A builder of spray booths supplies workshops that coat trays and small housings with water-borne paint. People now hold the gun in wet mist for whole shifts. The builder needs a six-axis industrial robot arm, delivered with its spray gun, to take over that work. It buys by open tender, on a contract for 1,500 arms a year, and judges bids on price, spare parts and repair by its own fitters.

The arm stands on the floor stand already built into each booth. It works two shifts a day. Overspray settles on everything, so surfaces must wipe clean. The paint gives off no explosive vapour. With the drives off, a fitter must be able to free each axis by itself and move it by hand. Axis positions must survive a power cut. The builder's control cabinet contains the drives.

| Need | Target or limit |
|---|---|
| Payload, tool included | 6 kg, centred up to 100 mm ahead of the tool face and 50 mm off its axis; 180 N in a hard stop |
| Reach, vertical axis to wrist centre | 1.45 m |
| Repeatability at the tool face | 0.2 mm |
| Swing about the vertical | at least 320° |
| Speed, axes moving together | first three 130°/s, wrist 250°/s |
| Mass with gun | at most 300 kg |
| Room for the foot | 750 x 550 mm |
| Stand | three M16 threads: two 420 mm apart, the third 368 mm ahead of their line; 35 mm guide sleeves at the first two |
| Tool face | ISO 9409-1-40-4-M6 |
| Protection | IP54 |
| Cabinet | six 230 V inverters, 5 A lasting, 12 A briefly; 24 V, 3 A in all for brakes and electronics; RS-422 for positions |
| Gear life | 20,000 hours |
| Price without cabinet | at most 20,000 dollars |

**Design reasoning**

## What hangs on the shoulder

I divide the reach into 150 mm from the vertical axis to the shoulder, a 700 mm lower arm and 600 mm on to the wrist centre. The tool face lies 65 mm further out.

Stretched out, the payload's centre is 1,465 mm from the shoulder: 6 x 9.81 x 1.465 = 86 N m. With the arm's own weight I estimate 425 N m, still to be tested. In a hard stop the payload presses with 180 N, or 2 g more than its weight. That slows the arm at 2 x 9.81 / 1.465 = 13.4 rad/s². On about 40 kg m² it adds 540 N m, so the total is about 960 N m.

## Five choices of layout

| Choice | Alternative | Why it loses |
|---|---|---|
| Motors 3 to 6 in the elbow | Drive the elbow by rods from below | All four motors weigh 6.1 kg and cost the shoulder 6.1 x 9.81 x 0.7 = 42 N m; rods add open joints in the mist |
| Wrist motors in the elbow, with shafts through the forearm | Motors 5 and 6 at the wrist | 2.4 x 9.81 x 0.6 = 14 N m more on the elbow, and wires past a ±200° joint |
| Lower arm on one side | Fork round the elbow | The fork's bridge blocks the forearm as it folds past |
| Own spur gears on axes 1 to 4 | Bought precision reducers | Compact and free of play, but four of them would take a large share of the price aim |
| Cables up through axis 1 | Loop outside | It catches overspray and limits the swing |

The lower arm stands about 180 mm beside the forearm's plane. Some 36 kg beyond it twists it by 36 x 9.81 x 0.18 = 64 N m, so it is a closed box with 10 mm walls.

## Play at the end of 1.5 m

Axis 1's output wheel has a pitch radius of 120 mm. An ordinary 0.1 mm of play there would move the tool face 0.1 x 1,515 / 120 = 1.3 mm, against 0.2 mm allowed.

The last stages of axes 1 to 4 therefore have wedge teeth, with each flank leaning 1° along the axis. A spring slides the pinion shaft until both flanks bear. At 425 N m the flank pushes back with 425 / 0.12 x tan 1° = 62 N, and that sets the main spring. Above this load only the driving flank bears, and a hard pad stops the shaft after 0.5 mm, or 1.5 mm on axis 4.

The first stage keeps 0.03 mm of play, set by sliding the motor into mesh. At the tool face that is 0.03 / 79 / 10 x 1,515 = 0.06 mm.

## Torque, axis by axis

Axes 1 and 2 share one drive: 158/12 x 120/12 = 131.7 to 1. Axis 3 has 102.7 to 1 and axis 4 has 52 to 1. Axes 5 and 6 use a 61/29 spur pair and a bought 30:1 hypoid set, 63.1 to 1 in all.

| Axis | Needed, standing / hard stop, N m | Motor x ratio x efficiency, N m | Allowed peak, N m |
|---|---|---|---|
| 1 | 0 / 930 | 4.2 x 131.7 x 0.95 = 525 | 1,100 |
| 2 | 425 / 960 | 525 | 1,100 |
| 3 | 100 / 270 | 1.7 x 102.7 x 0.95 = 165 | 300 |
| 4 | 10 / 31 | 0.64 x 52 x 0.95 = 31.6 | 75 |
| 5 | 10 / 31 | 0.64 x 63.1 x 0.6 = 24 | 40 |
| 6 | 3 / 9 | 23, held to 9 by the gearing | 16 |

For axis 1 a sideways hard stop means 180 / 6 / 1.615 = 18.6 rad/s² on about 50 kg m², or 930 N m. Axes 4 to 6 are reckoned with the payload alone. For axis 3 the hard stop means 2 x 9.81 / 0.765 = 25.6 rad/s² on about 6.5 kg m², or 170 N m more. The builder's controller must limit current to these peaks, which is still to be agreed. Eight M10 screws of class 12.9 hold each main axle by friction: 8 x 45 kN x 0.12 x 0.035 m = 1,510 N m. Six M8 hold the elbow's: 6 x 28 kN x 0.12 x 0.021 m = 420 N m.

On the main output teeth, 33 mm wide, 525 N m gives 475 x √(4,375 / (33 x 24) x 1.1) = 1,170 MPa. Case-hardened steel lasts at about 1,500 MPa. The 1,100 N m peak gives about 1,700 MPa, so it is for moments only.

## Iron below, aluminium above

| Pieces | Material | Process | What it asks of the shape |
|---|---|---|---|
| Base, frame, their two gear covers | cast iron | sand casting, milling | cores, draft, 3 mm of stock |
| Lower arm, elbow, nose, forearm, wrist, motor covers | aluminium A356 | sand casting, milling | the same |
| Main and elbow axles, outer and cross shafts | 42CrMo4 | turning, grinding | steps that let each ring pass to its seat |
| Tilt housing, tool flange | 42CrMo4, nickel plated | turning, milling, grinding | the same |
| Spur gears and pinion shafts | 16MnCr5 | hobbing, case hardening | room for the hob to run out |
| Lids, shims, plug plate, gun bracket | sheet steel | laser, one bend | flat outlines |
| Hub caps, cable liner | ABS, PA6 | injection moulding | draft, thin walls |
| Gaskets | rubber, foam | die cutting | flat |

The lower arm weighs an estimated 10 kg. In iron it would weigh about 27 kg and add 17 x 9.81 x 0.3 = 50 N m, which uses up half of what the shoulder's 525 N m leave to spare. Below the shoulder weight matters less, and iron stays within the 300 kg. At 1,500 a year, sand casting makes the deep cored rooms without a large die for each body.

Motors, bearings, seals, hypoid sets and the gun are bought. Axes 1 and 2 use one type of motor and axes 4 to 6 another, so there are three motors to stock.

## Mist outside, oil inside

Every motor sits in a dry bay under a gasketed cover. Gears run in closed oil cases behind lip seals. The painted castings wipe clean, but the sunk screw heads and the ribbed hose don't; they need plugs and a smooth sleeve, which aren't in the model yet. The foot has a box at its rear for the sockets, battery and position board, which keeps them within the stand's area.

The board reads six resolvers and reports by RS-422; the battery keeps the turn counts. Six push buttons on the frame release one brake each, using the cabinet's 24 V. Even the hypoid sets can be driven backwards, at an efficiency of 2 - 1 / 0.6 = 0.33, but the push that each axis needs must be measured. Axes 2 and 3 sink when freed, so the arm must be propped first.

Wires rise through a 50 mm bore in axle 1, inside a plastic liner. They take half a turn over 400 mm, or 450° a metre, and the resolver cables are specified for 540°. One outside hose, 1,590 mm long, carries the wires of motors 3 to 6 past shoulder and elbow. It ends at nine plugs in the frame, so it can be replaced alone. No wire passes axes 4 to 6. The gun's two hoses slide through a guide on the forearm.

## Order of assembly and repair

1. Press bearing rings and wheels to their own pieces on the bench. Lay each axle and pinion shaft into its case together, because wedge teeth cannot pass each other endways.
2. Close the gear covers on dowels and sealant, fit the motors and set their play.
3. Screw the base to axle 1 from below. Bolt on the lower arm, then the elbow with forearm and wrist.
4. Lay the cables, close the base and covers, fill the oil and set the zero marks.

Each motor comes out as a unit with its pinion. Capped holes in the frame's roof reach the screws of motor 1. The wrist comes off with four screws.

## Check against the brief

| Target | Verdict |
|---|---|
| 6 kg payload, 180 N | To be tested; at the shoulder, 425 of 525 N m standing and 960 of 1,100 N m in a hard stop rest on estimated weights, as do 270 of 300 N m at the elbow |
| Reach 1.45 m | Met: 150 + 700 + 600 = 1,450 mm |
| Repeatability 0.2 mm | To be tested |
| Swing 320° | Met: 360° |
| Speeds | Met: 150, 160 and 170°/s against 130°/s; with the wrist axes together at 250°/s, motor 6 turns at 5,350 of 6,000 rpm |
| Mass 300 kg | Met: 250.8 kg |
| Foot 750 x 550 mm | Met: 647 x 486 mm with sockets |
| Stand, tool face | Met: M16 holes 420 mm apart and 368 mm ahead, two 35 mm sleeve seats; four M6 on a 40 mm circle |
| IP54 | To be tested |
| Cabinet | Met: 4.5 of 5 A lasting, 9.4 of 12 A at peak; brakes 2.1 A and position board 0.3 A, together 2.4 of 3 A |
| Gear life | To be tested, after a sum over the duty cycle for uneven tooth load, bearings and hypoid sets |
| Price | Not costed; own spur gears, sand castings and shared drives serve it |

Trade-offs, and what stays open:

- Tooth flanks are not ground after hardening. They are hobbed thinner by their expected growth, so play and noise depend on the quench; trial batches must settle the allowance.
- The wrist's bevel teeth are milled and must bed in.
- Axes 5 and 6 reach 400 and 460°/s singly. Together, in the adding direction, they would overspeed motor 6, so the controller must limit their sum.
- With axis 4 at its end and axis 6 wound past 300°, the gun's hoses bend to an 11 mm radius and kink. Their guide or slack must change; until then programs must avoid that corner.
- Axis 1 has no fixed stop, only seats for stops added on site, which would halt it about 85° each way. The base needs a trailing stop just past ±180°, before the cables overwind; none is drawn so far.
- The shoulder stop, its bolt and its dampers are renewed after a blow at speed.

design.py (build123d, millimetres) builds the pieces and their assembly, and ends with product, the parts list, where each made piece names the folder of its shop programs. Its other words: bodies: what moves as one, the first standing still; joins: how the copies of a body hold; joints: a tree, each at 0 in the pose drawn; couples: gears, screws, belts and cables; order: each copy with the way it comes from, and how far; show: about six seconds of the product at work; stands: false if it is held, hung or bolted down; mounted: what a wall, door or bench holds; yearly: how many are made in a year; spec: the ratings, loads, sizes and flows of such a product; drives: what moves each axis; tools: tool points with their payload; harnesses: wires and cables with their ends, holds and runs, cut to length. Part 1 of 5:

FILE: design.py
"""Six-axis industrial arm, 6 kg at 1.45 m, with a spray gun."""

import functools
import math
from bisect import bisect
from collections import namedtuple
from itertools import accumulate

from build123d import *


# ---------------------------------------------------------------- axes
SHOULDER_X, SHOULDER_Z = 150, 486.5
LOWER_ARM, FOREARM, FLANGE_OUT = 700, 600, 65
POSE = (-63, 46.5, 9.5, -30, -25, 36)
RANGES = ((-180, 180), (-90, 150), (-245, 65), (-200, 200), (-115, 115), (-400, 400))
SPEEDS = (150, 160, 170, 320, 400, 460)
AXLE_1_Z, AXLE_2_Y, AXLE_3_Y = 150, -140, -112  # the bolting faces of the three axles
DRAFT = 1.5

BASE = Rot(0, 0, -POSE[0])
FRAME = Location()
LOWER = Pos(SHOULDER_X, 0, SHOULDER_Z) * Rot(0, POSE[1] - 90, 0)
UPPER = LOWER * Pos(LOWER_ARM, 0, 0) * Rot(0, 90 + POSE[2], 0)
FORE = UPPER * Rot(POSE[3], 0, 0)
WRIST = FORE * Pos(FOREARM, 0, 0)
TILT = WRIST * Rot(0, POSE[4], 0)
TOOL = TILT * Rot(POSE[5], 0, 0)


# ---------------------------------------------------------------- ways to shape a body
def polar(radius, angle, about=(0, 0)):
    return (about[0] + radius * math.cos(math.radians(angle)), about[1] + radius * math.sin(math.radians(angle)))


def circle_of(count, diameter, start=0, about=(0, 0)):
    return [polar(diameter / 2, start + 360 * k / count, about) for k in range(count)]


def both_sides(half):
    """The circles of an outline that is symmetric about x, from those of its side below x."""
    return [*half, *((x, -y, r) for x, y, r in reversed(half) if y)]


def oblong(x0, y0, x1, y1, r):
    return [(x0 + r, y0 + r, r), (x1 - r, y0 + r, r), (x1 - r, y1 - r, r), (x0 + r, y1 - r, r)]


def belt_corners(circles, grow=0):
    """For each circle (x, y, r) of an anticlockwise outline: the start, middle and end of its arc. A negative r is a hollow corner."""
    circles = [(x, y, r + grow) for x, y, r in circles]
    outward = [math.degrees(math.atan2(b[1] - a[1], b[0] - a[0]) - math.acos((a[2] - b[2]) / math.dist(a[:2], b[:2]))) for a, b in zip(circles, circles[1:] + circles[:1])]
    sweeps = [(outward[k] - outward[k - 1]) % math.copysign(360, c[2]) for k, c in enumerate(circles)]
    return [[polar(c[2], outward[k - 1] + share * sweeps[k], c[:2]) for share in (0, 0.5, 1)] for k, c in enumerate(circles)]


def belt(circles, grow=0):
    """The outline that a belt takes round these circles."""
    if len(circles) == 1:
        return Wire.make_circle(circles[0][2] + grow, Plane((*circles[0][:2], 0)))
    arcs = belt_corners(circles, grow)
    return Wire([edge for a, b in zip(arcs, arcs[1:] + arcs[:1]) for edge in (Edge.make_three_point_arc(*a), Edge.make_line(a[2], b[0]))])


def slab(circles, z0, z1, edge=0, draft=DRAFT, grow=0, plane=Plane.XY):
    """An outline drawn from z0 to z1 with draft, and its edge at z1 rounded."""
    ends = [plane.offset(z) * belt(circles, grow - abs(z - z0) * math.tan(math.radians(draft))) for z in (z0, z1)]
    solid = Solid.make_loft(ends, ruled=True) if draft else Solid.extrude(Face(ends[0]), plane.z_dir * (z1 - z0))
    if edge:
        solid = solid.fillet(edge, solid.faces().sort_by(Axis(plane.origin, plane.z_dir * (z1 - z0)))[-1].edges())
    return solid


def across(circles, y0, y1, edge=0, draft=DRAFT, grow=0):
    """The same for an outline in x and z, drawn along y."""
    return slab(circles, -y0, -y1, edge, draft, grow, Plane.XZ)


def along(circles, x0, x1, edge=0, draft=DRAFT, grow=0):
    """The same for an outline in y and z, drawn along x."""
    return slab(circles, x0, x1, edge, draft, grow, Plane.YZ)


def section_at(x, half, z0, z1, n):
    """A section across x, widest at z = 0 and drafted from there. n: 2 is an ellipse, 6 nearly square."""
    edges = []
    for high in (z1, z0):
        lean = math.tan(math.radians(DRAFT)) * abs(high) * min(n - 2, 1)
        turns = [k * math.pi / 400 for k in range(401)]
        rise = [math.sin(t) ** (2 / n) if 0 < k < 400 else 0 for k, t in enumerate(turns)]
        fine = [Vector(x, (half - lean * r) * math.copysign(abs(math.cos(t)) ** (2 / n), math.cos(t)), high * r) for t, r in zip(turns, rise)]
        run = [0, *accumulate((b - a).length for a, b in zip(fine, fine[1:]))]
        spots = [(bisect(run, s := run[-1] * k / 12) - 1, s) for k in range(1, 12)]
        points = [fine[0], *(fine[i] + (fine[i + 1] - fine[i]) * ((s - run[i]) / (run[i + 1] - run[i])) for i, s in spots), fine[-1]]
        ways = [Vector(0, -lean, way * high).normalized() * (run[-1] / 12) for way in (1, -1)]
        edges.append(Edge.make_spline(points, ways, parameters=list(range(13)), scale=False))
    return Wire(edges)


def flowing(rows, count=20):
    """A smooth body along x through rows (x, half width, bottom, top, n), lofted at even steps so that it never overshoots."""
    rates = [[(v - u) / (b[0] - a[0]) for u, v in zip(a, b)] for a, b in zip(rows, rows[1:])]
    slopes = [rates[0], *([2 * p * q / (p + q) if p * q > 0 else 0 for p, q in zip(a, b)] for a, b in zip(rates, rates[1:])), rates[-1]]
    sections = []
    for i in range(count):
        x = rows[0][0] + (rows[-1][0] - rows[0][0]) * i / (count - 1)
        k = min(bisect([r[0] for r in rows], x), len(rows) - 1) - 1
        h = rows[k + 1][0] - rows[k][0]
        t = (x - rows[k][0]) / h
        sections.append(section_at(*((1 + 2 * t) * (1 - t) ** 2 * a + t * (1 - t) ** 2 * h * p + t * t * (3 - 2 * t) * b + t * t * (t - 1) * h * q
                                     for a, b, p, q in zip(rows[k], rows[k + 1], slopes[k], slopes[k + 1]))))
    return Solid.make_loft(sections)


def parted(circles, right, left, edges=(0, 0), parting=0, grow=0):
    """Two halves of an outline in x and z, drafted away from their parting."""
    return [across(circles, parting, y, edge, grow=grow) for y, edge in zip((right, left), edges)]


def blend(solids, radius):
    """Adds to the part that is being built, with a fillet where the two meet."""
    add(solids)
    fillet(edges(Select.NEW), radius)


def slot(a, b, width):
    return [(*a, width / 2), (*b, width / 2)]


# ---------------------------------------------------------------- machined features
# A side lists what is cut from one direction. Points are (y, z), (x, z) or (x, y); levels lie along the third axis.
Side = namedtuple("Side", "way cuts tilt", defaults=[(0, 0, 0)])
Facing = namedtuple("Facing", "outline floor")
Pocket = namedtuple("Pocket", "outline top floor")
Bores = namedtuple("Bores", "points d top floor")  # flat-bottomed, with play
Seats = namedtuple("Seats", "points d top floor")  # fine-bored, with a lead-in
SealSeats = namedtuple("SealSeats", "points d top floor")  # fine-bored at the end of a wider way, from which a ramp leads in
Drilled = namedtuple("Drilled", "points d top depth")
Reamed = namedtuple("Reamed", "points d top depth")
Tapped = namedtuple("Tapped", "points d top depth pitch", defaults=[None])
Spigot = namedtuple("Spigot", "at d outline top floor")  # a face with a round pilot left standing on it
BackFace = namedtuple("BackFace", "at d through floor width", defaults=[8])  # on the far side of a wall, cut through its bore; if narrow, a groove in it
Groove = namedtuple("Groove", "points top")  # each axis has a pair as its zero marks: one blade lies in both
GROOVE_WIDTH, GROOVE_DEPTH = 3, 1.5
COARSE = {3: 0.5, 4: 0.7, 5: 0.8, 6: 1, 8: 1.25, 10: 1.5, 12: 1.75, 16: 2}
DRILL_POINT, LEAD_IN, FACING_HEIGHT, FACING_MARGIN = 140, 0.6, 14, 4
SEAL_WAY, RAMP_ANGLE = 1, 30  # how much wider than its seat the way of a seal is
CENTRE = [(0, 0)]
ON_X, ON_Y, FLIP = Plane.YZ.location, Rot(-90, 0, 0), Rot(180, 0, 0)  # they turn z to +x, to +y and to -z


def in_space(way, point, level):
    a, b = point[:2]
    return Vector({"X": (level, a, b), "Y": (a, level, b), "Z": (a, b, level)}[way[1]])


def outward(way):
    return in_space(way, (0, 0), int(way[0] + "1"))


def seat_on(way, point, level):
    """The place of something that sits on a side, with its z pointing out of the work."""
    return Plane(in_space(way, point, level), in_space(way, (1, 0), 0), outward(way)).location


def spun(profile):
    """A profile of (radius, z) revolved about z."""
    return Solid.revolve(Face(Wire.make_polygon([(r, 0, z) for r, z in profile])), 360, Axis.Z)


def pilot_hole(cut):
    """Diameter and depth of the drill that goes before a tap or a reamer."""
    if isinstance(cut, Tapped):
        pitch = cut.pitch or COARSE[cut.d]
        return cut.d - pitch, cut.depth + 2 * pitch
    return (cut.d - 0.2, cut.depth + 1) if isinstance(cut, Reamed) else (cut.d, cut.depth)


def removed(way, cut):
    """The solids that a feature takes away."""
    out, prism = int(way[0] + "1"), {"X": along, "Y": across, "Z": slab}[way[1]]
    if isinstance(cut, Facing):
        return [prism(cut.outline, cut.floor, cut.floor + out * FACING_HEIGHT, draft=0, grow=FACING_MARGIN)]
    if isinstance(cut, Pocket):
        return [prism(cut.outline, cut.floor, cut.top, draft=0)]
    if isinstance(cut, Groove):
        return [prism(slot(*cut.points, GROOVE_WIDTH), cut.top - out * GROOVE_DEPTH, cut.top + out * GROOVE_WIDTH, draft=0)]
    if isinstance(cut, Spigot):
        return [prism(cut.outline, cut.floor, cut.top, draft=0, grow=FACING_MARGIN).cut(prism([(*cut.at, cut.d / 2)], cut.floor, cut.top, draft=0))]
    if isinstance(cut, BackFace):
        return [prism([(*cut.at, cut.d / 2)], cut.floor, cut.floor - out * cut.width, draft=0)]
    r = cut.d / 2
    if isinstance(cut, (Bores, Seats, SealSeats)):
        mouth = {Bores: [(r, 0)], Seats: [(r, -LEAD_IN), (r + LEAD_IN, 0)], SealSeats: [(r, -SEAL_WAY / 2 / math.tan(math.radians(RAMP_ANGLE))), (r + SEAL_WAY / 2, 0)]}[type(cut)]
        profile = [(0, -abs(cut.top - cut.floor)), (r, -abs(cut.top - cut.floor)), *mouth, (0, 0)]
    else:
        d, depth = pilot_hole(cut)
        widened = [] if isinstance(cut, Drilled) else [(d / 2, -cut.depth), (r, -cut.depth)]
        profile = [(0, -depth - d / 2 / math.tan(math.radians(DRILL_POINT / 2))), (d / 2, -depth), *widened, (r, 0), (0, 0)]
    return [seat_on(way, point, cut.top) * spun(profile) for point in cut.points]


def machine(sides):
    """Cuts the features of each side from the part that is being built."""
    for way, cuts, tilt in sides:
        add([Rot(*tilt).inverse() * solid for cut in cuts for solid in removed(way, cut)], mode=Mode.SUBTRACT, clean=False)


def threads_of(sides):
    return [{"male": False, "d": cut.d, "pitch": cut.pitch or COARSE[cut.d],
             **{end: (Rot(*tilt).inverse() * seat_on(way, point, cut.top) * Pos(0, 0, z)).position for end, z in (("from", 0), ("to", -cut.depth))}}
            for way, cuts, tilt in sides for cut in cuts if isinstance(cut, Tapped) for point in cut.points]


# A turned piece starts at z = start; its outside and its bore are steps of (diameter, z where the step ends). Its first step may taper toward the start.
Turned = namedtuple("Turned", "start outside inside chamfer taper", defaults=[(), 0.5, 0])
BORE_CHAMFER = 0.5


def stepped(start, steps, edge, side):
    """The corners (radius, z) of a row of steps, each outer corner chamfered. side: 1 for the outside, -1 for a bore."""
    points, z = [], start
    for k, (d, end) in enumerate(steps):
        before, after = (min(edge, (end - z) / 2, max(math.floor(5 * side * round(d - steps[j][0], 2)) / 20, 0)) if 0 <= j < len(steps) else min(edge, 0.5 + d / 100) for j in (k - 1, k + 1))
        before, after = (c if c > 0.25 and d else 0 for c in (before, after))
        points += [(d / 2 - side * before, z), (d / 2, z + before), (d / 2, end - after), (d / 2 - side * after, end)]
        z = end
    return list(dict.fromkeys(points))


def tapered(shape, corners):
    return [(r - shape.taper / 2 * max(shape.outside[0][1] - z, 0), z) for r, z in corners]


def turn(shape):
    """Revolves a turned piece's half section."""
    bore = shape.inside or [(0, shape.outside[-1][1])]
    with BuildSketch(Plane.XZ) as half:
        Polygon(*tapered(shape, stepped(shape.start, shape.outside, shape.chamfer, 1)), *reversed(stepped(shape.start, bore, BORE_CHAMFER, -1)), align=None)
    revolve(half.sketch, Axis.Z)


# ---------------------------------------------------------------- spur gears, 20 degrees
class Gear(namedtuple("Gear", "module teeth shift topped", defaults=[0, 0])):
    """topped: so many modules are turned off the tips."""

    @property
    def tip(self):
        return round(self.module * (self.teeth + 2 * (1 + self.shift - self.topped)), 2)

    def centres(self, other):
        return self.module * (self.teeth + other.teeth) / 2

    def half_tooth(self, radius, backlash):
        """Half the angle that a tooth takes at this radius, in degrees."""
        pressure = math.radians(20)
        there = math.acos(min(self.module * self.teeth / 2 * math.cos(pressure) / radius, 1))
        thickness = math.pi / 2 + 2 * self.shift * math.tan(pressure) - backlash / self.module
        return math.degrees(thickness / self.teeth + math.tan(pressure) - pressure - math.tan(there) + there)

    def meshing(self, other, phase, direction):
        """How far this gear is turned to mesh with another, which is turned by phase and sees it in that direction."""
        return direction + 180 - (180 - (direction - phase) * other.teeth) / self.teeth


# All flanks are hobbed thinner by what they grow in the quench, in place of being ground after it
BACKLASH = 0.04  # off each straight tooth, when hard
FLANK_LEAN, END_RELIEF = 1, 1  # a wedge tooth: degrees on each flank; so far from a wheel's thick end they fall back again, and no edge bears


class Wedge(namedtuple("Wedge", "level thickest way")):
    """Teeth that have their standard thickness at this level, and grow that way along z up to their thickest place."""

    def thinner(self, z):
        return 2 * math.tan(math.radians(FLANK_LEAN)) * self.way * (self.level - z)

    def levels(self, shape):
        """The thin end, the thickest place."""
        thin = toothed(shape)[self.way < 0]
        return thin, self.thickest, 2 * self.thickest - thin


Key = namedtuple("Key", "width length sunk proud")  # DIN 6885 A; depths in shaft and hub


def tooth_outline(gear, thinner=BACKLASH):
    """Involute flanks as arcs, with a tooth on +x. The tips stand a little beyond the blank, which sets them."""
    root, top = gear.tip / 2 - (2.25 - gear.topped) * gear.module, gear.tip / 2 + 0.05
    foot = max(root, gear.module * gear.teeth / 2 * math.cos(math.radians(20)))
    radii = [foot + (top - foot) * share for share in ((0, 0.15, 0.35, 0.65, 1) if gear.teeth < 20 else (0, 0.5, 1))]
    sides = [[polar(r, 360 * k / gear.teeth + way * gear.half_tooth(r, thinner)) for r in (root, *radii)] for k in range(gear.teeth) for way in (-1, 1)]
    flanks = [Edge.make_three_point_arc(*side[i:i + 3]) for side in sides for i in range(1, len(radii), 2)]
    feet = [Edge.make_line(*side[:2]) for side in sides if foot > root]
    lands = [Edge.make_line(sides[k - 1][-(k % 2)], side[-(k % 2)]) for k, side in enumerate(sides)]
    return Face(Wire([*flanks, *feet, *lands]))


def turned_piece(shape, gear=None, sides=(), key=None, wedge=None):
    """A piece of revolution, with teeth on its largest step, milled and drilled features, and a keyway in its bore."""
    with BuildPart() as piece:
        turn(shape)
        machine(sides)
        if key:
            with BuildSketch(Plane.XY.offset(shape.start)):
                Rectangle(shape.inside[0][0] / 2 + key.proud, key.width, align=(Align.MIN, Align.CENTER))
            extrude(amount=shape.outside[-1][1] - shape.start, mode=Mode.SUBTRACT)
        if wedge:
            (low, high), thick = (z + beyond for z, beyond in zip(toothed(shape), (-1, 1))), wedge.thickest
            sections = [Pos(0, 0, z) * tooth_outline(gear, wedge.thinner(thick - wedge.way * abs(z - thick))).outer_wire() for z in (low, thick, high)]
            add(slab([(0, 0, gear.tip)], low, high, draft=0) - Solid.make_loft(sections, ruled=True), mode=Mode.SUBTRACT, clean=False)
        elif gear:
            extrude(Pos(0, 0, shape.start - 1) * tooth_outline(gear), shape.outside[-1][1] - shape.start + 2, dir=(0, 0, 1), mode=Mode.INTERSECT, clean=False)
    return piece.part


def toothed(shape):
    """From where to where the largest step runs."""
    k = shape.outside.index(max(shape.outside))
    return shape.outside[k - 1][1] if k else shape.start, shape.outside[k][1]


# ---------------------------------------------------------------- the drives
Motor = namedtuple("Motor", "square corner length spigot circle screw stub stub_length bore bore_depth watts torque amps brake_amps grams")
MAIN_MOTOR = Motor(90, 116, 165, 80, 100, 8, 19, 22, 10, 22, 1200, 4.2, 4.5, 0.5, 4700)
ELBOW_MOTOR = Motor(80, 104, 115, 50, 90, 5, 14, 18, 7, 16, 550, 1.7, 2.2, 0.35, 2500)
WRIST_MOTOR = Motor(58, 74, 100, 40, 63, 4, 14, 14, 8, 16, 200, 0.64, 1.2, 0.25, 1200)
MOTOR_FLANGE, MOTOR_SPIGOT = 8, 3
# Each motor's spigot has room in its bore. The fitter turns the wheel to its tightest place, slides the motor in until 0.03 of play is left, and tightens it there.
MOTOR_FLOAT = 0.5
PRESS, SLIP, LIGHT_PRESS = 0.03, 0.03, 0.02  # on the diameter
O_RING, RING_RECESS, RING_DEPTH = 2, 5.5, 1.55  # round each motor's spigot: the cord, and how much wider and how deep its recess is
SHIM, WRIST_SHIM, FLOAT = 1, 0.3, 0.5  # shims are picked by measure to set preload and mesh; a floating bearing has room behind it


def over(d):
    """A journal that a bearing's ring is pressed on."""
    return round(d + 0.01 + (d / 3000 if d >= 30 else 0), 2)


def under(d):
    """A seat that a bearing's ring is pressed into."""
    return round(2 * d - over(d), 2)


# Bearings and seals: bore, outside, width.
MAIN_BEARING, ELBOW_BEARING, ELBOW_TAIL_BEARING, TUBE_BEARING = (90, 125, 23), (60, 85, 17), (30, 55, 17), (65, 90, 17)
BALL = {"6902": (15, 28, 7), "6804": (20, 32, 7), "6807": (35, 47, 7), "3000": (10, 26, 12), "3002": (15, 32, 13)}
NEEDLE = {"HK0808": (8, 12, 8), "HK1010": (10, 14, 10), "HK1210": (12, 16, 10), "HK1412": (14, 20, 12), "HK1512": (15, 21, 12)}
ROLLER = {"NU204": (20, 47, 14), "NU203": (17, 40, 12)}
SLIDING = NEEDLE | ROLLER  # they let a turning shaft move along its axis
MAIN_SEAL, MAIN_TAIL_SEAL, ELBOW_SEAL, TUBE_SEAL = (90, 110, 12), (80, 100, 10), (60, 80, 8), (75, 95, 10)
SHAFT_SEAL, INNER_SEAL, TILT_SEAL, OUTER_TILT_SEAL, FLANGE_SEAL = (20, 32, 7), (10, 14, 3), (70, 85, 8), (70, 90, 7), (18, 28, 6)

# Axes 1 to 3: two spur stages. Levels count inward from the axle's bolting face.
# The last stage has wedge teeth. Its pinion shaft slides in its bearings, and a spring in the shaft's end pushes it in until both flanks bear.
# The springs, of 62 and 25 N, balance the flanks' thrust at the largest standing load, 425 and 100 N m. Above that only the driving flank bears, with no added load,
# and a pad stops the shaft. A shim under the wheel, from none to twice the one drawn, is picked so that the shaft stands off its pad at the tightest place of a turn;
# the stroke ahead is left for run-out and wear. Shim and stroke together take up 0.24 of tooth thickness, and 0.21 at the elbow.
STROKE_BACK, STROKE_ON = 0.5, 2.5
MID_STROKE = (STROKE_ON - STROKE_BACK) / 2
Drive = namedtuple("Drive", "name motor motor_pinion first pinion wheel key seam front_bearing cone tail_bearing tail seal shaft spring "
                            "teeth_from first_from first_to floor motor_face flange_to wheel_shim wheel_from wheel_to bolts wheel_bolts")
Shaft = namedtuple("Shaft", "bearings start shoulder end")
Spring = namedtuple("Spring", "outside wire coils free fitted plunger")
# Two opposite places take dowels. A hardened wheel is centred by its ground bore and driven by its screws' grip; it has one dowel, in a radial slot.
Bolts = namedtuple("Bolts", "places circle screw dowel dowels", defaults=[2])
MAIN = Drive("Main", MAIN_MOTOR, Gear(1, 12, 0.4), Gear(1, 158, -0.4), Gear(2, 12, 0.4, 0.15), Gear(2, 120, -0.4), Key(6, 14, 3.5, 2.8),
             seam=43, front_bearing=MAIN_BEARING, cone=42, tail_bearing=MAIN_BEARING, tail=102, seal=MAIN_SEAL,
             shaft=Shaft(("NU204", "NU203"), 28, 104, 116), spring=Spring(8, 1.1, 12, 36.5, 20, 16),
             teeth_from=42, first_from=83, first_to=98, floor=104, motor_face=126, flange_to=56, wheel_shim=2, wheel_from=46, wheel_to=79,
             bolts=Bolts(10, 70, 10, 8), wheel_bolts=Bolts(10, 120, 8, 8, 1))
ELBOW = Drive("Elbow", ELBOW_MOTOR, Gear(0.7, 12, 0.4), Gear(0.7, 154, -0.4), Gear(1.5, 12, 0.4, 0.15), Gear(1.5, 96, -0.4), Key(5, 10, 3, 2.3),
              seam=30, front_bearing=ELBOW_BEARING, cone=30, tail_bearing=ELBOW_TAIL_BEARING, tail=74, seal=ELBOW_SEAL,
              shaft=Shaft(("HK1512", "HK1412"), 15.5, 74, 89.5), spring=Spring(5, 0.7, 13, 25.5, 15, 12),
              teeth_from=31, first_from=63, first_to=73, floor=77, motor_face=95, flange_to=42, wheel_shim=1.5, wheel_from=33, wheel_to=60,
              bolts=Bolts(8, 42, 8, 6), wheel_bolts=Bolts(10, 74, 6, 6, 1))
CABLE_BORE, MAIN_TAIL_SEAL_AT, MAIN_WALL = 50, 127, 141
DOWEL_LENGTH, DOWEL_SUNK, SLOT_PLAY, SLOT_TRAVEL = 16, 8, 0.1, 0.5
# Where two pins locate a piece, the second is a diamond pin, which leaves room for the scatter of the holes' distance
DIAMOND_SHANK, DIAMOND_LAND, DIAMOND_FLANK = DOWEL_SUNK - 0.5, 1, 30
PAD_POCKET, PAD_THICKNESS, PAD_PROUD = 11, 1, 0.3  # the hard pad on which a spring's plunger turns
TRACK_RELIEF = 0.1  # an axle's seal track is thinner than the bearing that passes over it
WHEEL_SCREW = {"Main": 25, "Elbow": 20}
AXLES = {"Main": Turned(0, [(90 - TRACK_RELIEF, 18), (over(90), MAIN.cone + SHIM), (100, 44), (140, MAIN.flange_to), (100 - SLIP, MAIN.tail), (over(90), 125), (80, 140)],
                        [(CABLE_BORE, 140)], 1.5),
         "Elbow": Turned(0, [(60 - TRACK_RELIEF, 12), (over(60), ELBOW.cone + SHIM), (66, 32), (92, ELBOW.flange_to), (56 - SLIP, ELBOW.wheel_to), (36, ELBOW.tail), (over(30), 90)],
                         [(20, 60), (0, 90)], 1)}


def screw_places(bolts, about=(0, 0)):
    return [p for k, p in enumerate(circle_of(bolts.places, bolts.circle, 0, about)) if k % (bolts.places // bolts.dowels)]


def dowel_places(bolts, about=(0, 0)):
    return circle_of(bolts.dowels, bolts.circle, 0, about)


def dowel_slot(bolts, top, floor, side=1):
    return Pocket(slot(*((side * bolts.circle / 2 + way * SLOT_TRAVEL, 0) for way in (-1, 1)), bolts.dowel + SLOT_PLAY), top, floor)


def clear(screw):
    return {3: 3.4, 4: 4.5, 5: 5.5, 6: 6.6, 8: 9, 10: 11, 12: 13.5, 16: 18}[screw]


def axle_sides(drive):
    flange = drive.flange_to - AXLES[drive.name].outside[2][1]
    return [Side("-Z", [Tapped(screw_places(drive.bolts), drive.bolts.screw, 0, 21), Reamed(dowel_places(drive.bolts), drive.bolts.dowel, 0, DOWEL_SUNK),
                        Tapped(screw_places(drive.wheel_bolts), drive.wheel_bolts.screw, drive.flange_to - flange, flange + 3),
                        Reamed(dowel_places(drive.wheel_bolts), drive.wheel_bolts.dowel, drive.flange_to - flange, flange + 1)])]


def wheel_shape(drive):
    flange, pilot = (AXLES[drive.name].outside[k][0] for k in (3, 4))
    return Turned(drive.wheel_from, [(drive.wheel.tip, drive.wheel_to)], [(flange + 2, drive.flange_to + drive.wheel_shim), (pilot + SLIP, drive.wheel_to)], 0)


def wheel_screw_seat(drive):
    return AXLES[drive.name].outside[2][1] + drive.wheel_shim + WHEEL_SCREW[drive.name]


def wheel_sides(drive):
    bolts, through = drive.wheel_bolts, drive.flange_to + drive.wheel_shim - 1
    windows = [Bores(circle_of(14, 182), 25, drive.wheel_to, drive.wheel_from - 0.5)] if drive is MAIN else []
    return [Side("+Z", [Bores(screw_places(bolts), bolts.screw * 1.5 + 2, drive.wheel_to, wheel_screw_seat(drive)),
                        Drilled(screw_places(bolts), clear(bolts.screw), drive.wheel_to, drive.wheel_to - through), dowel_slot(bolts, drive.wheel_to, through), *windows])]


def wedge_pair(module, pinion_thickest, wheel_to):
    """The teeth of a pinion and of its wheel."""
    level = pinion_thickest + 11 * module
    return Wedge(level, pinion_thickest, -1), Wedge(level, wheel_to - END_RELIEF, 1)


def wedges(drive):
    return wedge_pair(drive.wheel.module, drive.wheel_from - END_RELIEF, drive.wheel_to)


def first_bore(drive):
    return SLIDING[drive.shaft.bearings[0]][0]


def pinion_shaft_shape(drive):
    """Needles run on the shaft itself."""
    shaft = drive.shaft
    front, back = (NEEDLE[name][0] if name in NEEDLE else over(ROLLER[name][0]) for name in shaft.bearings)
    return Turned(shaft.start, [(front, drive.teeth_from), (drive.pinion.tip, drive.first_from), (first_bore(drive) + PRESS, shaft.shoulder), (back, shaft.end)], chamfer=0.8)


def pad_level(drive):
    return drive.shaft.start - STROKE_BACK


def spring_room(spring, start, pad):
    return Bores(CENTRE, spring.outside + 0.2, start, pad + spring.plunger + spring.fitted)


def spring_hole(drive):
    return spring_room(drive.spring, drive.shaft.start, pad_level(drive))


def key_seat(key, shaft, middle):
    ends = [(0, middle + way * (key.length - key.width) / 2) for way in (-1, 1)]
    return [Side("+X", [Pocket(slot(*ends, key.width), shaft / 2 + 1, shaft / 2 - key.sunk)])]


def key_middle(drive):
    return drive.first_from + 0.5 + drive.key.length / 2


def pinion_shaft_sides(drive):
    return key_seat(drive.key, first_bore(drive), key_middle(drive))


def first_wheel_shape(drive):
    return Turned(drive.first_from, [(drive.first.tip, drive.first_to)], [(first_bore(drive), drive.first_to)], 0)


def motor_pinion_shape(motor, gear, width, neck=0):
    """z = 0 is the end of the motor's hollow shaft."""
    return Turned(1 - motor.bore_depth, [(motor.bore + LIGHT_PRESS, 0), *([(12, neck)] if neck else []), (gear.tip, neck + width)])


def drive_pinion_shape(drive):
    return motor_pinion_shape(drive.motor, drive.motor_pinion, drive.motor_face - drive.motor.stub_length - drive.first_from + 1)


# Where a drive lies in its housing: the side that is open, the axle, the level of its bolting face, and the directions on to shaft and motor.
class Train(namedtuple("Train", "drive way axle zero to_shaft to_motor")):
    @property
    def shaft(self):
        return polar(self.drive.wheel.centres(self.drive.pinion), self.to_shaft, self.axle)

    @property
    def motor(self):
        return polar(self.drive.first.centres(self.drive.motor_pinion), self.to_motor, self.shaft)

    @property
    def motor_screws(self):
        return circle_of(4, self.drive.motor.circle, self.to_motor + 45, self.motor)


TRAIN_1 = Train(MAIN, "-Z", (0, 0), AXLE_1_Z, 180, 73)
TRAIN_2 = Train(MAIN, "-Y", (SHOULDER_X, SHOULDER_Z), AXLE_2_Y, -74, -68)
TRAIN_3 = Train(ELBOW, "-Y", (0, 0), AXLE_3_Y, 180, 253)


def sliding_seat(name, at, top, floor, end):
    """The seat of one of the pinion shaft's bearings, and room behind it for the shaft to slide into. A drawn cup in aluminium has the tighter fit, R6."""
    bore, outside, _ = SLIDING[name]
    return [Seats([at], outside - (PRESS if name in NEEDLE else LIGHT_PRESS), top, floor), Bores([at], max(round(0.7 * bore + 0.3 * outside), PAD_POCKET), floor, end)]


def sprung_seat(name, at, top, pad):
    """The same at the spring's end, with the pad's pocket."""
    return [*sliding_seat(name, at, top, top - SLIDING[name][2], pad - PAD_PROUD), Bores([at], PAD_POCKET, pad - PAD_PROUD, pad - PAD_THICKNESS)]


def back_bearing_level(drive):
    """Rollers stand in the middle of their inner ring at mid stroke."""
    return drive.floor + MID_STROKE * (drive.shaft.bearings[1] in ROLLER)


def housing_seats(train):
    drive, zero, back = train.drive, train.zero, train.drive.shaft.bearings[1]
    floor = zero + drive.floor
    return [Seats([train.axle], under(drive.tail_bearing[1]), floor, zero + drive.tail + drive.tail_bearing[2]),
            *sliding_seat(back, train.shaft, floor, zero + back_bearing_level(drive) + SLIDING[back][2], zero + drive.shaft.end + STROKE_ON)]


def seal_level(drive):
    return drive.cone - drive.front_bearing[2] - 1 - drive.seal[2]


def cover_seats(train):
    drive, zero = train.drive, train.zero
    seam, cup = zero + drive.seam, zero + drive.cone - drive.front_bearing[2]
    return [Seats([train.axle], under(drive.front_bearing[1]), seam, cup), Seats([train.axle], drive.seal[1], cup, zero + seal_level(drive)),
            *sprung_seat(drive.shaft.bearings[0], train.shaft, seam, zero + pad_level(drive))]


def motor_seat(at, motor, face, floor):
    """The recess of the O-ring and the spigot's bore, cut from the motor's side."""
    return [Bores([at], motor.spigot + RING_RECESS, face, face - RING_DEPTH), Bores([at], motor.spigot + MOTOR_FLOAT, face - RING_DEPTH, floor)]


def seal_lip(train):
    """The opening round the axle, cut from outside."""
    return Bores([train.axle], train.drive.seal[0] + 4, train.zero + 1.5, train.zero + seal_level(train.drive) + 0.5)


# Axes 4 to 6, in the elbow's nose. Levels count along the forearm from axis 3.
ELBOW_FRONT, WRIST_MOTOR_FACE, GEAR_ROOM_END = 130, 116, 180
ROLL_MOTOR_PINION, ROLL_FIRST, ROLL_PINION, ROLL_WHEEL = Gear(0.8, 15, 0.3), Gear(0.8, 105, -0.3), Gear(1, 14, 0.4, 0.1), Gear(1, 104, -0.4)
TRANSFER_PINION, TRANSFER_WHEEL, INPUT_GEAR = Gear(1, 29), Gear(1, 61), Gear(1, 35)
TO_ROLL_SHAFT, TO_MOTOR_4, TO_MOTOR_5, TO_MOTOR_6 = 237, -39, 67, -25
ROLL_SHAFT_AT = polar(ROLL_WHEEL.centres(ROLL_PINION), TO_ROLL_SHAFT)
WRIST_MOTORS = [polar(ROLL_FIRST.centres(ROLL_MOTOR_PINION), TO_MOTOR_4, ROLL_SHAFT_AT), *(polar(TRANSFER_WHEEL.centres(TRANSFER_PINION), way) for way in (TO_MOTOR_5, TO_MOTOR_6))]
WRIST_MOTOR_SCREWS = [p for at in WRIST_MOTORS for p in circle_of(4, WRIST_MOTOR.circle, 45, at)]
TUBE_START, REAR_CUP, FRONT_CUP, NOSE_END, WRIST_FACE = 182, 207, 285, 314, -132
TUBE_END, TUBE_SHOULDER = FOREARM + WRIST_FACE, FRONT_CUP + TUBE_BEARING[2]
ROLL_BOLTS, ROLL_WHEEL_FROM, ROLL_WHEEL_TO, ROLL_SCREW_SEAT = Bolts(8, 48, 5, 5, 1), 164, 178, 170
# Axis 4 has wedge teeth too, under a spring of 8 N. Its small wheel needs no shim: the shaft has more room behind it instead.
ROLL_SPRING, ROLL_NEEDLES, ROLL_PAD, ROLL_STROKE_BACK = Spring(3, 0.4, 14, 19.5, 12, 10), ("HK0808", "HK1010"), 118, 1.5
ROLL_KEY, ROLL_FIRST_FROM, ROLL_TEETH_FROM, ROLL_TEETH_TO = Key(4, 8, 2.5, 1.8), 132.5, 142.5, GEAR_ROOM_END - STROKE_ON - 1
ROLL_KEY_AT, ROLL_SHAFT_END = (ROLL_FIRST_FROM + ROLL_TEETH_FROM) / 2, GEAR_ROOM_END + NEEDLE[ROLL_NEEDLES[1]][2]
ROLL_SHAFT = Turned(ROLL_PAD + ROLL_STROKE_BACK, [(8, ROLL_FIRST_FROM), (12 + PRESS, ROLL_TEETH_FROM), (ROLL_PINION.tip, ROLL_TEETH_TO), (10, ROLL_SHAFT_END)])
ROLL_SHAFT_SIDES, ROLL_SPRING_HOLE = key_seat(ROLL_KEY, 12, ROLL_KEY_AT), spring_room(ROLL_SPRING, ROLL_SHAFT.start, ROLL_PAD)
ROLL_WEDGES = wedge_pair(ROLL_WHEEL.module, (ROLL_TEETH_FROM + ROLL_TEETH_TO) / 2, ROLL_WHEEL_TO)
ROLL_FIRST_WHEEL = Turned(ROLL_FIRST_FROM, [(ROLL_FIRST.tip, ROLL_FIRST_FROM + 6), (22, ROLL_TEETH_FROM)], [(12, ROLL_TEETH_FROM)], 0)
ROLL_PILOT = 58
ROLL_HUB_END = REAR_CUP - ELBOW_BEARING[2] - SHIM
REAR_SHAFT_BEARING = ROLL_WHEEL_FROM + SHAFT_SEAL[2] + 0.5  # a seal at each end keeps the tube dry; the two bearings between them are greased
ROLL_OUTPUT_WHEEL = Turned(ROLL_WHEEL_FROM, [(ROLL_WHEEL.tip, ROLL_WHEEL_TO), (68, ROLL_HUB_END)], [(under(32), REAR_SHAFT_BEARING + 7), (27, TUBE_START), (ROLL_PILOT, ROLL_HUB_END)], 0)
ROLL_WHEEL_SIDES = [Side("-Z", [Bores(screw_places(ROLL_BOLTS), 10, ROLL_WHEEL_FROM, ROLL_SCREW_SEAT), Drilled(screw_places(ROLL_BOLTS), clear(5), ROLL_WHEEL_FROM, 19),
                                dowel_slot(ROLL_BOLTS, ROLL_WHEEL_FROM, TUBE_START + 1)])]
ROLL_PINION_SHAPE = motor_pinion_shape(WRIST_MOTOR, ROLL_MOTOR_PINION, 12)
BEND_PINION_SHAPE, TWIST_PINION_SHAPE = (motor_pinion_shape(WRIST_MOTOR, TRANSFER_PINION, 9, neck) for neck in (23.5, 12.5))
OUTER_FROM, OUTER_TO, FRONT_SHAFT_BEARING = 153, FOREARM - 112, TUBE_END - 15
OUTER_SHAFT = Turned(OUTER_FROM, [(over(20), REAR_SHAFT_BEARING + 7), (22, FRONT_SHAFT_BEARING), (over(20), OUTER_TO)], [(under(14), OUTER_FROM + 11), (12, OUTER_TO - 14.5), (under(14), OUTER_TO)])
THRUST_WASHER, THRUST_GAP = (10, 24, 1), 1.1  # the inner shaft's gears are pressed on against a feeler gauge
SEAT_CLOSURE = 0.01  # the outer shaft's gears squeeze its needle bearings; it comes off the inner shaft
INNER_SHAFT = Turned(OUTER_FROM - THRUST_GAP - 10, [(10 - SEAT_CLOSURE, OUTER_TO + THRUST_GAP + 10)], chamfer=0.35)
OUTER_WHEEL, INNER_WHEEL, OUTER_GEAR, INNER_GEAR = (Turned(0, [(gear.tip, width)], [(shaft - PRESS, width)], 0) for gear in (TRANSFER_WHEEL, INPUT_GEAR) for shaft, width in ((over(20), 9), (10, 10)))

# The wrist. x runs forward from the wrist centre, y along axis 5.
HYPOID_RATIO, HYPOID_OFFSET, HYPOID_SEAT, HYPOID_BACK, HYPOID_SCREW_SEAT = 30, 16, 35, 46, 40
HYPOID_BOLTS = Bolts(8, 26, 4, 4)
HYPOID_SCREWS, HYPOID_DOWELS = screw_places(HYPOID_BOLTS), dowel_places(HYPOID_BOLTS)
PINION_Y = math.sqrt(INPUT_GEAR.centres(INPUT_GEAR) ** 2 - HYPOID_OFFSET ** 2)
PINIONS = [(PINION_Y, -HYPOID_OFFSET), (-PINION_Y, -HYPOID_OFFSET)]
INPUT_FLOOR, PINION_BEARING, PINION_NEEDLES = -100, -96, -65
KEEPERS = [(way * y, z) for way in (1, -1) for y, z in ((19, -28), (26.5, 0.5))]  # screws whose washers keep the pinions' bearings in
# An input gear slides on to its pinion's key; a screw in the pinion's end clamps it and the bearing against the shoulder.
INPUT_HUB, INPUT_KEY = 30.5, Key(3, 20, 1.8, 1.4)
KEEPER_WASHER = (4.3, 12, 1.6)  # DIN 7349, hardened: it spans the hub's bore, and takes the pinion's thrust
WRIST_INPUT_GEAR = Turned(0, [(17, 5.5), (INPUT_GEAR.tip, 14.5), (17, INPUT_HUB)], [(10.01, INPUT_HUB)])
INPUT_END, INPUT_KEY_AT = PINION_BEARING - INPUT_HUB, PINION_BEARING - INPUT_HUB / 2
HYPOID_PINION_SIDES = [*key_seat(INPUT_KEY, 10, INPUT_KEY_AT), Side("-Z", [Tapped(CENTRE, 4, INPUT_END + FLOAT, 8)])]
TILT_SEAL_AT, CROSS_BEARING, JOURNAL_END = 15, -33, HYPOID_BACK + BALL["3002"][2]
FLANGE_BEARING, MITRE_BEARING, DRUM_FACE, TAIL_CAP = 18.5, 19.5, 31.5, (28, 4)  # each way from axis 5
RETAINER_AT, RETAINER = MITRE_BEARING + BALL["6902"][2], (25.2, 29.2, 0.7)  # a snap ring behind the rear bearing: bore, groove, width
MITRE_ROOM = oblong(-17.5, -19, 16.5, 19, 6.5)
TILT_HOUSING = Turned(CROSS_BEARING, [(54, -24), (TILT_SEAL[0], 24), (54, HYPOID_SEAT), (over(15), JOURNAL_END - 0.5)],
                      [(BALL["6807"][1], CROSS_BEARING + 7 + WRIST_SHIM), (0, JOURNAL_END - 0.5)], 1)
TILT_HOUSING_SIDES = [Side("-Z", [Pocket(MITRE_ROOM, CROSS_BEARING + 7, 17)]),
                      Side("+Z", [Tapped(HYPOID_SCREWS, 4, HYPOID_SEAT, 9), Reamed(HYPOID_DOWELS, HYPOID_BOLTS.dowel, HYPOID_SEAT, DOWEL_SUNK)]),
                      *(Side(way, [Bores(CENTRE, 29.5, out * 35, out * DRUM_FACE), Seats(CENTRE, under(28), out * DRUM_FACE, out * level), Bores(CENTRE, 24, out * level, out * 15), *groove])
                        for way, out, level, groove in (("+X", 1, FLANGE_BEARING, []), ("-X", -1, MITRE_BEARING, [BackFace((0, 0), RETAINER[1], 28, -RETAINER_AT - RETAINER[2], RETAINER[2] + 0.1)]))),
                      Side("-Y", [Groove([(0, -11), (0, -3)], -TILT_SEAL[0] / 2)])]
MITRE_FRONT, MITRE_HEEL, MITRE_BACK = 9, 16, 18.5
MITRE, MITRE_RIM, MITRE_HUB, MITRE_BORE, MITRE_BACKLASH = Gear(1.5, 20), 30, 24, over(10) - PRESS, 0.01
CROSS_SHAFT = Turned(MITRE_FRONT + 0.5, [(over(10), MITRE_BACK + WRIST_SHIM), (18, -CROSS_BEARING - 7), (over(35), -CROSS_BEARING), (38, HYPOID_SEAT), (over(15), JOURNAL_END - 0.5)])
CROSS_SHAFT_SIDES = [Side("+Z", [Tapped(HYPOID_SCREWS, 4, HYPOID_SEAT, 11), Reamed(HYPOID_DOWELS, HYPOID_BOLTS.dowel, HYPOID_SEAT, 10)])]
# A screw from the front draws the flange's taper into its mitre gear. Both slide in their bearings, and the flange's shoulder stands clear, so the draw sets nothing.
# A wave spring of 150 N holds the gear in mesh on both flanks up to 7 N m. Beyond that, or if the tool is pushed, its hub stops on a shim that is picked for this gap.
SLIDING_JOURNAL, MITRE_STOP_HUB, MITRE_STOP_GAP, MITRE_WEAR = 14.99, 17, 0.1, 0.3
WAVE_SPRING, WAVE_PACK, WAVE_FREE, WAVE_PINCH = (17.3, 22, MITRE_BEARING - SHIM - MITRE_HEEL), 1.2, 3.5, 0.15  # bore, outside, fitted height; its nested turns; drawn so far into each seat
FLANGE_TAPER, TAPER_MOUTH, TAPER_FLOOR, MITRE_END, DRAW_SCREW = 1 / 10, 11, 19, 29, (5, 60)
CIRCLIP_AT, CIRCLIP_GROOVE = RETAINER_AT + MITRE_WEAR, (14.3, 1.1)  # DIN 471, 15 x 1
DRAW_SCREW_SEAT = DRAW_SCREW[1] - MITRE_END
FLANGE_MITRE_SIDES = [Side("-Z", [Tapped(CENTRE, DRAW_SCREW[0], TAPER_FLOOR, 12)])]
FLANGE_SCREWS, FLANGE_PIN = circle_of(4, 40, 45), [(20, 0)]  # ISO 9409-1-40-4-M6
TOOL_FLANGE = Turned(1 - TAPER_FLOOR, [(TAPER_MOUTH + FLANGE_TAPER * MITRE_FRONT + PRESS, 0), (SLIDING_JOURNAL, FLANGE_BEARING + 7 + FLOAT), (18, 54), (56, 59), (50, FLANGE_OUT)],
                     [(0, FLANGE_OUT - 4), (25, FLANGE_OUT)], taper=FLANGE_TAPER)
TOOL_FLANGE_SIDES = [Side("+Z", [Bores(CENTRE, 9, FLANGE_OUT - 4, DRAW_SCREW_SEAT), Tapped(FLANGE_SCREWS, 6, FLANGE_OUT, 13), Reamed(FLANGE_PIN, 6, FLANGE_OUT, 12)]),
                     Side("-Z", [Drilled(CENTRE, clear(DRAW_SCREW[0]), TOOL_FLANGE.start, DRAW_SCREW_SEAT + TAPER_FLOOR)]), Side("-X", [Groove([(0, 53), (0, 60)], -28)])]


# ---------------------------------------------------------------- the outside of the castings
STOCK = 3  # machining stock
SOLE, BASE_HALF, BASE_REAR, BASE_FRONT = 10, 242, -343, 290
BASE_PLAN = both_sides([(-245, 10 - BASE_HALF, 10), (50, 50 - BASE_HALF, 50), (BASE_FRONT - 30, -22, 30)])
BASE_CROWN = [(0, 0), (400, 0), (400, 54), (70, 126), (0, 126)]
BOX_HALF, BOX_TOP, BOX_FRONT = 148, 132, -150
BOX_PLAN = oblong(BASE_REAR, -BOX_HALF, BOX_FRONT, BOX_HALF, 12)
FOOT_TOP, ANCHOR_SEAT, BASE_BOSS, ZERO_POST, POST_TOP = 28, 40, 84, (30, -117), 163
GUSSET = [(-400, 0), (-170, 0), (-180, 130), (-262, 130), (-330, 42), (-331, FOOT_TOP), (-400, FOOT_TOP)]
STRAP_SLOT = oblong(-324, -215, -286, -171, 9)
ANCHORS = [(-118, -210), (-118, 210), (250, 0)]
ANCHOR_POCKETS = [oblong(-150, -290, -86, -184, 12), oblong(-150, 184, -86, 290, 12), oblong(222, -32, 330, 32, 12)]

@functools.cache
def base_skin():
    with BuildPart() as foot:
        add(slab(oblong(BASE_REAR + 1, -BASE_HALF - 1, -160, -BOX_HALF + 20, 8), SOLE, BOX_TOP))
        with BuildSketch(Plane.XZ):
            Polygon(*GUSSET, align=None)
            fillet(vertices().group_by(Axis.Y)[-1], 10)
        extrude(amount=300, mode=Mode.INTERSECT)
        fillet([e for e in foot.edges() if all(v.Z > FOOT_TOP + 1 for v in e.vertices()) and e.bounding_box().size.Y < 9 and e.center().X < -190], 4)
        add(slab(oblong(-380, -BASE_HALF + 18, -258, -BOX_HALF - 14, 12), BOX_TOP, FOOT_TOP + 1, 4), mode=Mode.SUBTRACT)
        add(slab(STRAP_SLOT, FOOT_TOP + 2, SOLE - 1, draft=3), mode=Mode.SUBTRACT)
    with BuildPart() as base:
        add(slab(BASE_PLAN, SOLE, BOX_TOP))
        with BuildSketch(Plane.XZ.rotated((0, 0, 180))):
            Polygon(*BASE_CROWN, align=None)
        revolve(axis=Axis.Z, mode=Mode.INTERSECT)
        fillet([e for e in base.edges() if all(50 < v.Z < 120 for v in e.vertices())], 6)
        blend(slab(BOX_PLAN, SOLE, BOX_TOP + STOCK, draft=1.1), 5)
        blend(slab([(0, 0, BASE_BOSS)], 110, AXLE_1_Z + STOCK, 4), 6)
        blend(slab([(*ZERO_POST, 11)], 105, POST_TOP, 2, 4), 5)
        add(foot.part)
        mirror(foot.part, Plane.XZ)
        for pocket in ANCHOR_POCKETS:
            add(slab(pocket, 125, ANCHOR_SEAT, 4, grow=2), mode=Mode.SUBTRACT)
        for x, y in ANCHORS:
            add(slab(oblong(x - 31, y - 31, x + 31, y + 31, 6), SOLE, -STOCK))
    return base.part


CASE_SEAM, CASE_TOP, STEP_TOP = 193, 245, 306
CASE_PLAN = [(-186, 0, 70), (-182, -42, 70), (0, 0, 146), (*TRAIN_1.motor, 76), (-182, 42, 70)]  # the lobe round the motor
STEP_PLAN = both_sides([(-196, 0, 50), (-193, -38, 50), (0, 0, 104), (100, -40, 20)])
SHOULDER_SEAM, SHOULDER_FACE = -97, -121
SHOULDER_CASE = [(SHOULDER_X, SHOULDER_Z, 159), (192, 346, 121)]
MOTOR_LOBE, DRAIN_LUG, THROAT = [(220, 270, 86)], oblong(240, 163, 278, 200, 9), oblong(96, 200, 162, 262, 6)
BAY_RIGHT, BAY_LEFT = -85, 150
BAY = [(-167, 274, 20), (121, 234, -20), (176, 202, 24), (272, 215, 37), (SHOULDER_X + 4, SHOULDER_Z - 6, 146), (8, 400, 194)]
WALL_FOOT, WALL_FOOT_TOP = [(-58, -80, 16), (0, 0, 98)], 338  # a slope from the step up into the bay's wall
MOTOR_COLLAR, MOTOR_COLLAR_TOP = [(*TRAIN_1.motor, 67)], 262  # it walls in the oil and the screws of motor 1, up to the bay's floor
EYE, EYE_HOLE = [(-42, 570, 12), (110, 600, 36), (-2, 630, 32)], [(-3, 624, 14)]


@functools.cache
def frame_skin():
    with BuildPart() as case:
        add(slab(CASE_PLAN, CASE_SEAM - 10, CASE_TOP, draft=0))
        add(slab(CASE_PLAN, CASE_TOP, CASE_TOP + 24, draft=62))
        fillet(case.edges().filter_by_position(Axis.Z, CASE_TOP - 0.1, CASE_TOP + 0.1), 12)
        blend(slab(STEP_PLAN, CASE_TOP - 5, STEP_TOP - 8, draft=0), 8)
        add(slab(STEP_PLAN, STEP_TOP - 8, STEP_TOP + 5, draft=56))
        fillet(case.edges().filter_by_position(Axis.Z, STEP_TOP - 8.1, STEP_TOP - 7.9), 6)
        add(parted(oblong(-300, CASE_SEAM - STOCK - 4, 200, STEP_TOP + 4, 10), -160, 160), mode=Mode.INTERSECT)
    with BuildPart() as frame:
        add(parted(BAY, BAY_RIGHT, BAY_LEFT + STOCK, (8, 0)))
        blend(parted(SHOULDER_CASE, SHOULDER_SEAM - STOCK, 20, (0, 8), grow=2.5), 6)
        add(parted(MOTOR_LOBE, -94, 10, (6, 0)))
        add(parted(DRAIN_LUG, BAY_RIGHT - 2, 12, (4, 4)))
        add([case.part, *parted(THROAT, -70, 70), slab(WALL_FOOT, STEP_TOP - 9, WALL_FOOT_TOP, draft=18)])
        add(slab(MOTOR_COLLAR, CASE_TOP, MOTOR_COLLAR_TOP, draft=0))
        blend(parted(EYE, -11, 11, (4, 4)), 5)
        add([across(EYE_HOLE, 0, y, draft=-10) for y in (-12, 12)], mode=Mode.SUBTRACT)
    return frame.part


NECK, NECK_FOOT, CASE_FLOOR = 104, 126, 167
STRIKER = (-232, 0)  # it meets the stops that the site may bolt to the base


@functools.cache
def turn_cover_skin():
    with BuildPart() as cover:
        add(slab(CASE_PLAN, CASE_SEAM + STOCK, CASE_FLOOR, 10, 8, -1))
        blend(slab([(0, 0, NECK + 1)], CASE_FLOOR + 5, NECK_FOOT, 3), 6)
        blend(slab([(*STRIKER, 11)], CASE_FLOOR + 5, BOX_TOP + 12, 2, 4), 3)
    return cover.part


STOP_PAD = [(*polar(r, a, (SHOULDER_X, SHOULDER_Z)), 5) for r, a in ((101, 193), (101, 169), (170, 167), (170, 194))]


@functools.cache
def shoulder_cover_skin():
    with BuildPart() as cover:
        add(across(SHOULDER_CASE, SHOULDER_SEAM + STOCK, SHOULDER_FACE, 16, 6))
        blend(across([(SHOULDER_X, SHOULDER_Z, 88)], SHOULDER_FACE + 2, AXLE_2_Y + 2, 4, 15), 3)
    return cover.part


ARM_IN, ARM_PARTING, ARM_OUT = -148, -178, -212
ARM_SIDE = [(0, 0, 73), (150, 0, 74), (LOWER_ARM, 0, 45), (150, 0, 74)]
# The lugs meet the dampers a little over a degree beyond each end of the range
SHOULDER_LUGS = [[(*polar(r, middle + a), 5) for r, a in ((100, -9), (113, -9), (113, 9), (100, 9))] for middle in (-25, 25)]
ELBOW_LUG, LUG_CLEARANCE = slot((LOWER_ARM - 104, 0), (LOWER_ARM - 55, 0), 17), 3.5
SHOULDER_HUB, SHOULDER_HUB_OUT, ELBOW_HUB, ELBOW_HUB_OUT = 87, -230, 63, -218


@functools.cache
def lower_arm_skin():
    with BuildPart() as hub:
        with BuildSketch():
            Polygon((0, SHOULDER_HUB_OUT), (SHOULDER_HUB - 12, SHOULDER_HUB_OUT), (SHOULDER_HUB, ARM_PARTING - 5), (SHOULDER_HUB - 2, AXLE_2_Y + STOCK), (0, AXLE_2_Y + STOCK), align=None)
            fillet(vertices().sort_by(Axis.X)[-1], 57)
            fillet(vertices().sort_by(Axis.X)[2], 9)
        revolve(axis=Axis.Y)
    with BuildPart() as arm:
        add(parted(ARM_SIDE, ARM_OUT, ARM_IN, (9, 9), ARM_PARTING))
        blend(hub.part.rotate(Axis.Y, 180), 6)
        blend(parted([(LOWER_ARM, 0, ELBOW_HUB)], ELBOW_HUB_OUT - STOCK, AXLE_3_Y + STOCK, parting=ARM_PARTING), 5)
        add([across(lug, ARM_IN - 6, SHOULDER_FACE - LUG_CLEARANCE) for lug in SHOULDER_LUGS])
        add(across(ELBOW_LUG, ARM_IN - 2, AXLE_3_Y + STOCK))
    return arm.part


ELBOW_SEAM, ELBOW_FACE, ELBOW_RIGHT, ELBOW_LEFT = -82, -102, -74, 82
ELBOW_SIDE = [(-134, 83, 24), (26, -5, 205), (-120, -102, 31), (115, -111, 21), (126, 74, 10), (-10, 10, 100)]
ELBOW_CASE = [(-126, 72, 19), (30, -5, 192), (-128, -62, 25), (0, 0, 93), (104, -40, 10), (104, 46, 10), (0, 0, 93)]
TONGUE, ELBOW_STOP = oblong(108, -54, ELBOW_FRONT + STOCK + 1, 58, 4), oblong(90, -19, 110, 19, 3)
CHEEK = oblong(115, -115, ELBOW_FRONT + STOCK + 1, -40, 4)  # under the tongue the front wall follows the nose, and closes its gear case


@functools.cache
def elbow_skin():
    with BuildPart() as housing:
        add(parted(ELBOW_SIDE, ELBOW_RIGHT, ELBOW_LEFT + STOCK, (7, 0)))
        blend(across(ELBOW_CASE, ELBOW_RIGHT + 10, ELBOW_SEAM - STOCK, grow=0.5), 5)
        tongue, cheek = (across(outline, ELBOW_RIGHT + 12, ELBOW_FACE + 1) for outline in (TONGUE, CHEEK))
        add([tongue, cheek & along(NOSE_REAR, 0, NOSE_BOX, draft=0)])
    return housing.part


@functools.cache
def elbow_cover_skin():
    with BuildPart() as cover:
        add(across(ELBOW_CASE, ELBOW_SEAM + STOCK, ELBOW_FACE, 7, 4))
        add(across([(0, 0, 58)], ELBOW_FACE + 2, AXLE_3_Y + 2, 3, 15))
        add(across(ELBOW_STOP, ELBOW_FACE + 4, ELBOW_FACE - 19, 1))
    return cover.part


NOSE_BOX = 194
NOSE_REAR = [(-88, -40, 13), (-36, -52, 56), (44, -74, 34), (56, 56, 22), (-58, 58, 20), (-88, 44, 13)]
NOSE_FRONT = [(-87, -39, 12), (-35, -50, 53), (42, -70, 32), (50, 48, 22), (-52, 48, 20), (-87, 23, 12)]


@functools.cache
def nose_skin():
    with BuildPart() as nose:
        add(Solid.make_loft([Plane.YZ.offset(ELBOW_FRONT - STOCK) * belt(NOSE_REAR), Plane.YZ.offset(NOSE_BOX) * belt(NOSE_FRONT)], ruled=True))
        fillet(nose.faces().sort_by(Axis.X)[-1].edges(), 5)
        with BuildSketch():
            Polygon((NOSE_BOX - 8, 0), (NOSE_END + 2, 0), (NOSE_END + 2, 52), (NOSE_BOX + 26, 57), (NOSE_BOX - 8, 68), align=None)
            fillet(vertices().sort_by(Axis.Y)[-2], 80)
        revolve(axis=Axis.X)
        fillet(edges(Select.NEW), 6)
    return nose.part


WRIST_SECTION = (61, -50, 42, 4)
TUBE_ROWS = [(NOSE_END - 2, 51.5, -51.5, 51.5, 2), (400, 48, -48, 48, 2), (422, 48, -48, 47, 2.1), (452, 60, -50, 42, 3.8), (TUBE_END + 2, *WRIST_SECTION)]
FORK_ROWS = [(WRIST_FACE - 2, *WRIST_SECTION), (-108, 61, -51, 41, 4), (-70, 58, -50, 39, 4.5), (-8, 49, -47, 42, 4.5)]
SCOOP, SCOOP_FLOOR = oblong(-92, -27, 10, 27, 12), 35  # room for the flange at full tilt
FORK_R, FORK_RIGHT, FORK_LEFT, FORK_BOSS, FORK_OUT = 52, -54, 50, 42, 66
FILLER_BOSS, FILLER_BOSS_ENDS = oblong(-83, -62, -59, -40, 6), (27, -5)
LID_R, FORK_FLARE = 54, (24, 38)  # the left cheek widens to carry the cover's screws
WRIST_LID = [(0, 0, LID_R), (-62, -4, 22)]


@functools.cache
def tube_skin():
    return flowing(TUBE_ROWS)


@functools.cache
def fork_skin():
    with BuildPart() as neck:
        add(flowing(FORK_ROWS, 10))
        add([slab(SCOOP, way * 56, way * SCOOP_FLOOR, 5, 8, 3) for way in (1, -1)], mode=Mode.SUBTRACT)
    with BuildPart() as fork:
        with BuildSketch():
            Polygon((0, -FORK_OUT - 2), (FORK_BOSS - 2, -FORK_OUT), (FORK_BOSS + 2, FORK_RIGHT), (FORK_R - 1, FORK_RIGHT + 14), (FORK_R, 0), (FORK_R, FORK_LEFT + 2), (0, FORK_LEFT + 4), align=None)
            fillet(vertices().filter_by_position(Axis.X, 1, FORK_R - 0.5), 4)
        revolve(axis=Axis.Y)
        blend(neck.part, 3)
        add(ON_Y * spun([*zip((FORK_R - 1, LID_R), FORK_FLARE), (LID_R, FORK_LEFT + 2.5), (0, FORK_LEFT + 4.5), (0, FORK_FLARE[0])]))
        add([slab(FILLER_BOSS, 0, z, 4) for z in FILLER_BOSS_ENDS])
    return fork.part


@functools.cache
def wrist_cover_skin():
    return across(WRIST_LID, HYPOID_BACK - 2, FORK_OUT - 1, 6, 4, 0.5)


# ---------------------------------------------------------------- base
def pads(prism, points, radius, a, b):
    return [prism([(*p, radius)], a, b, draft=0) for p in points]


def casting(skin, room, sides):
    """A cored casting, machined."""
    with BuildPart() as piece:
        add(skin)
        add(room, mode=Mode.SUBTRACT)
        machine(sides)
    return piece.part


SHEET = 2
Gasket = namedtuple("Gasket", "free fitted")
RUBBER, FOAM = Gasket(1.5, 1.2), Gasket(3, 2)  # the large sheet lids are too limber for solid rubber
OIL_PLUG = (12, 1.5)
BASE_CAVITY, CAVITY_TOP = both_sides([(-122, -120, 24), (40, -160, 46), (172, -22, 24)]), 84
FOOT_ROOMS = [oblong(-246, y - 40, -163, y + 40, 12) for y in (-186, 186)]
FLANK_ROOMS = [slot((151, way * 131), (204, way * 78), 28) for way in (1, -1)]
BOX_ROOM, BOX_FLOOR, REAR_FACE = oblong(-328, -131, -168, 131, 12), 22, -339
BASE_SCREW_SEAT = AXLE_1_Z - 26
TURN_STOP_SCREWS, TURN_STOP_SEAT = [(x, way * y) for x, y in ((-62, 203), (29, 215)) for way in (1, -1)], 91
TURN_MARK = [polar(r, math.degrees(math.atan2(ZERO_POST[1], ZERO_POST[0]))) for r in (123, 137)]  # on the post, and on the gear cover above it
LID_SCREWS = [*((x, y) for x in (-318, -245, -172) for y in (-138, 138)), *((x, y) for x in (-333, -160.5) for y in (-46, 46))]
BOTTOM_PLATE = [(x, y, r + 18) for x, y, r in BASE_CAVITY]
BOTTOM_SCREWS = [(x, way * y) for x, y in ((-155, 48), (-145, 143), (-54, 182), (40, 215), (127, 136), (196, 44)) for way in (1, -1)]
POWER_SOCKET, SIGNAL_SOCKET, EARTH, AIR_PORT = (76, 50), (118, 42), (-56, 44), (-103, 44)
BLANK_ENDS = (-104, 104), (-20, 104)
BLANK_PLATE = slot(*BLANK_ENDS, 44)
BLANK_SCREWS = [(y, z) for y in (-107, -62, -17) for z in (89, 119)]
BOARD_AT, BOARD_SIZE, STANDOFF = (-311, -114), (126, 96), 10
BASE_CLIP, INNER_EARTH, CLIP_SEAT, BATTERY_AT = (-190, 72), (-280, 5), BOX_FLOOR + 14, (-232, 114)


def board_holes(size, about=(0, 0)):
    return [(about[0] + x, about[1] + y) for x in (4, size[0] - 4) for y in (4, size[1] - 4)]


STANDOFFS = board_holes(BOARD_SIZE, BOARD_AT)
BATTERY_SCREWS = circle_of(2, 74, 0, BATTERY_AT)
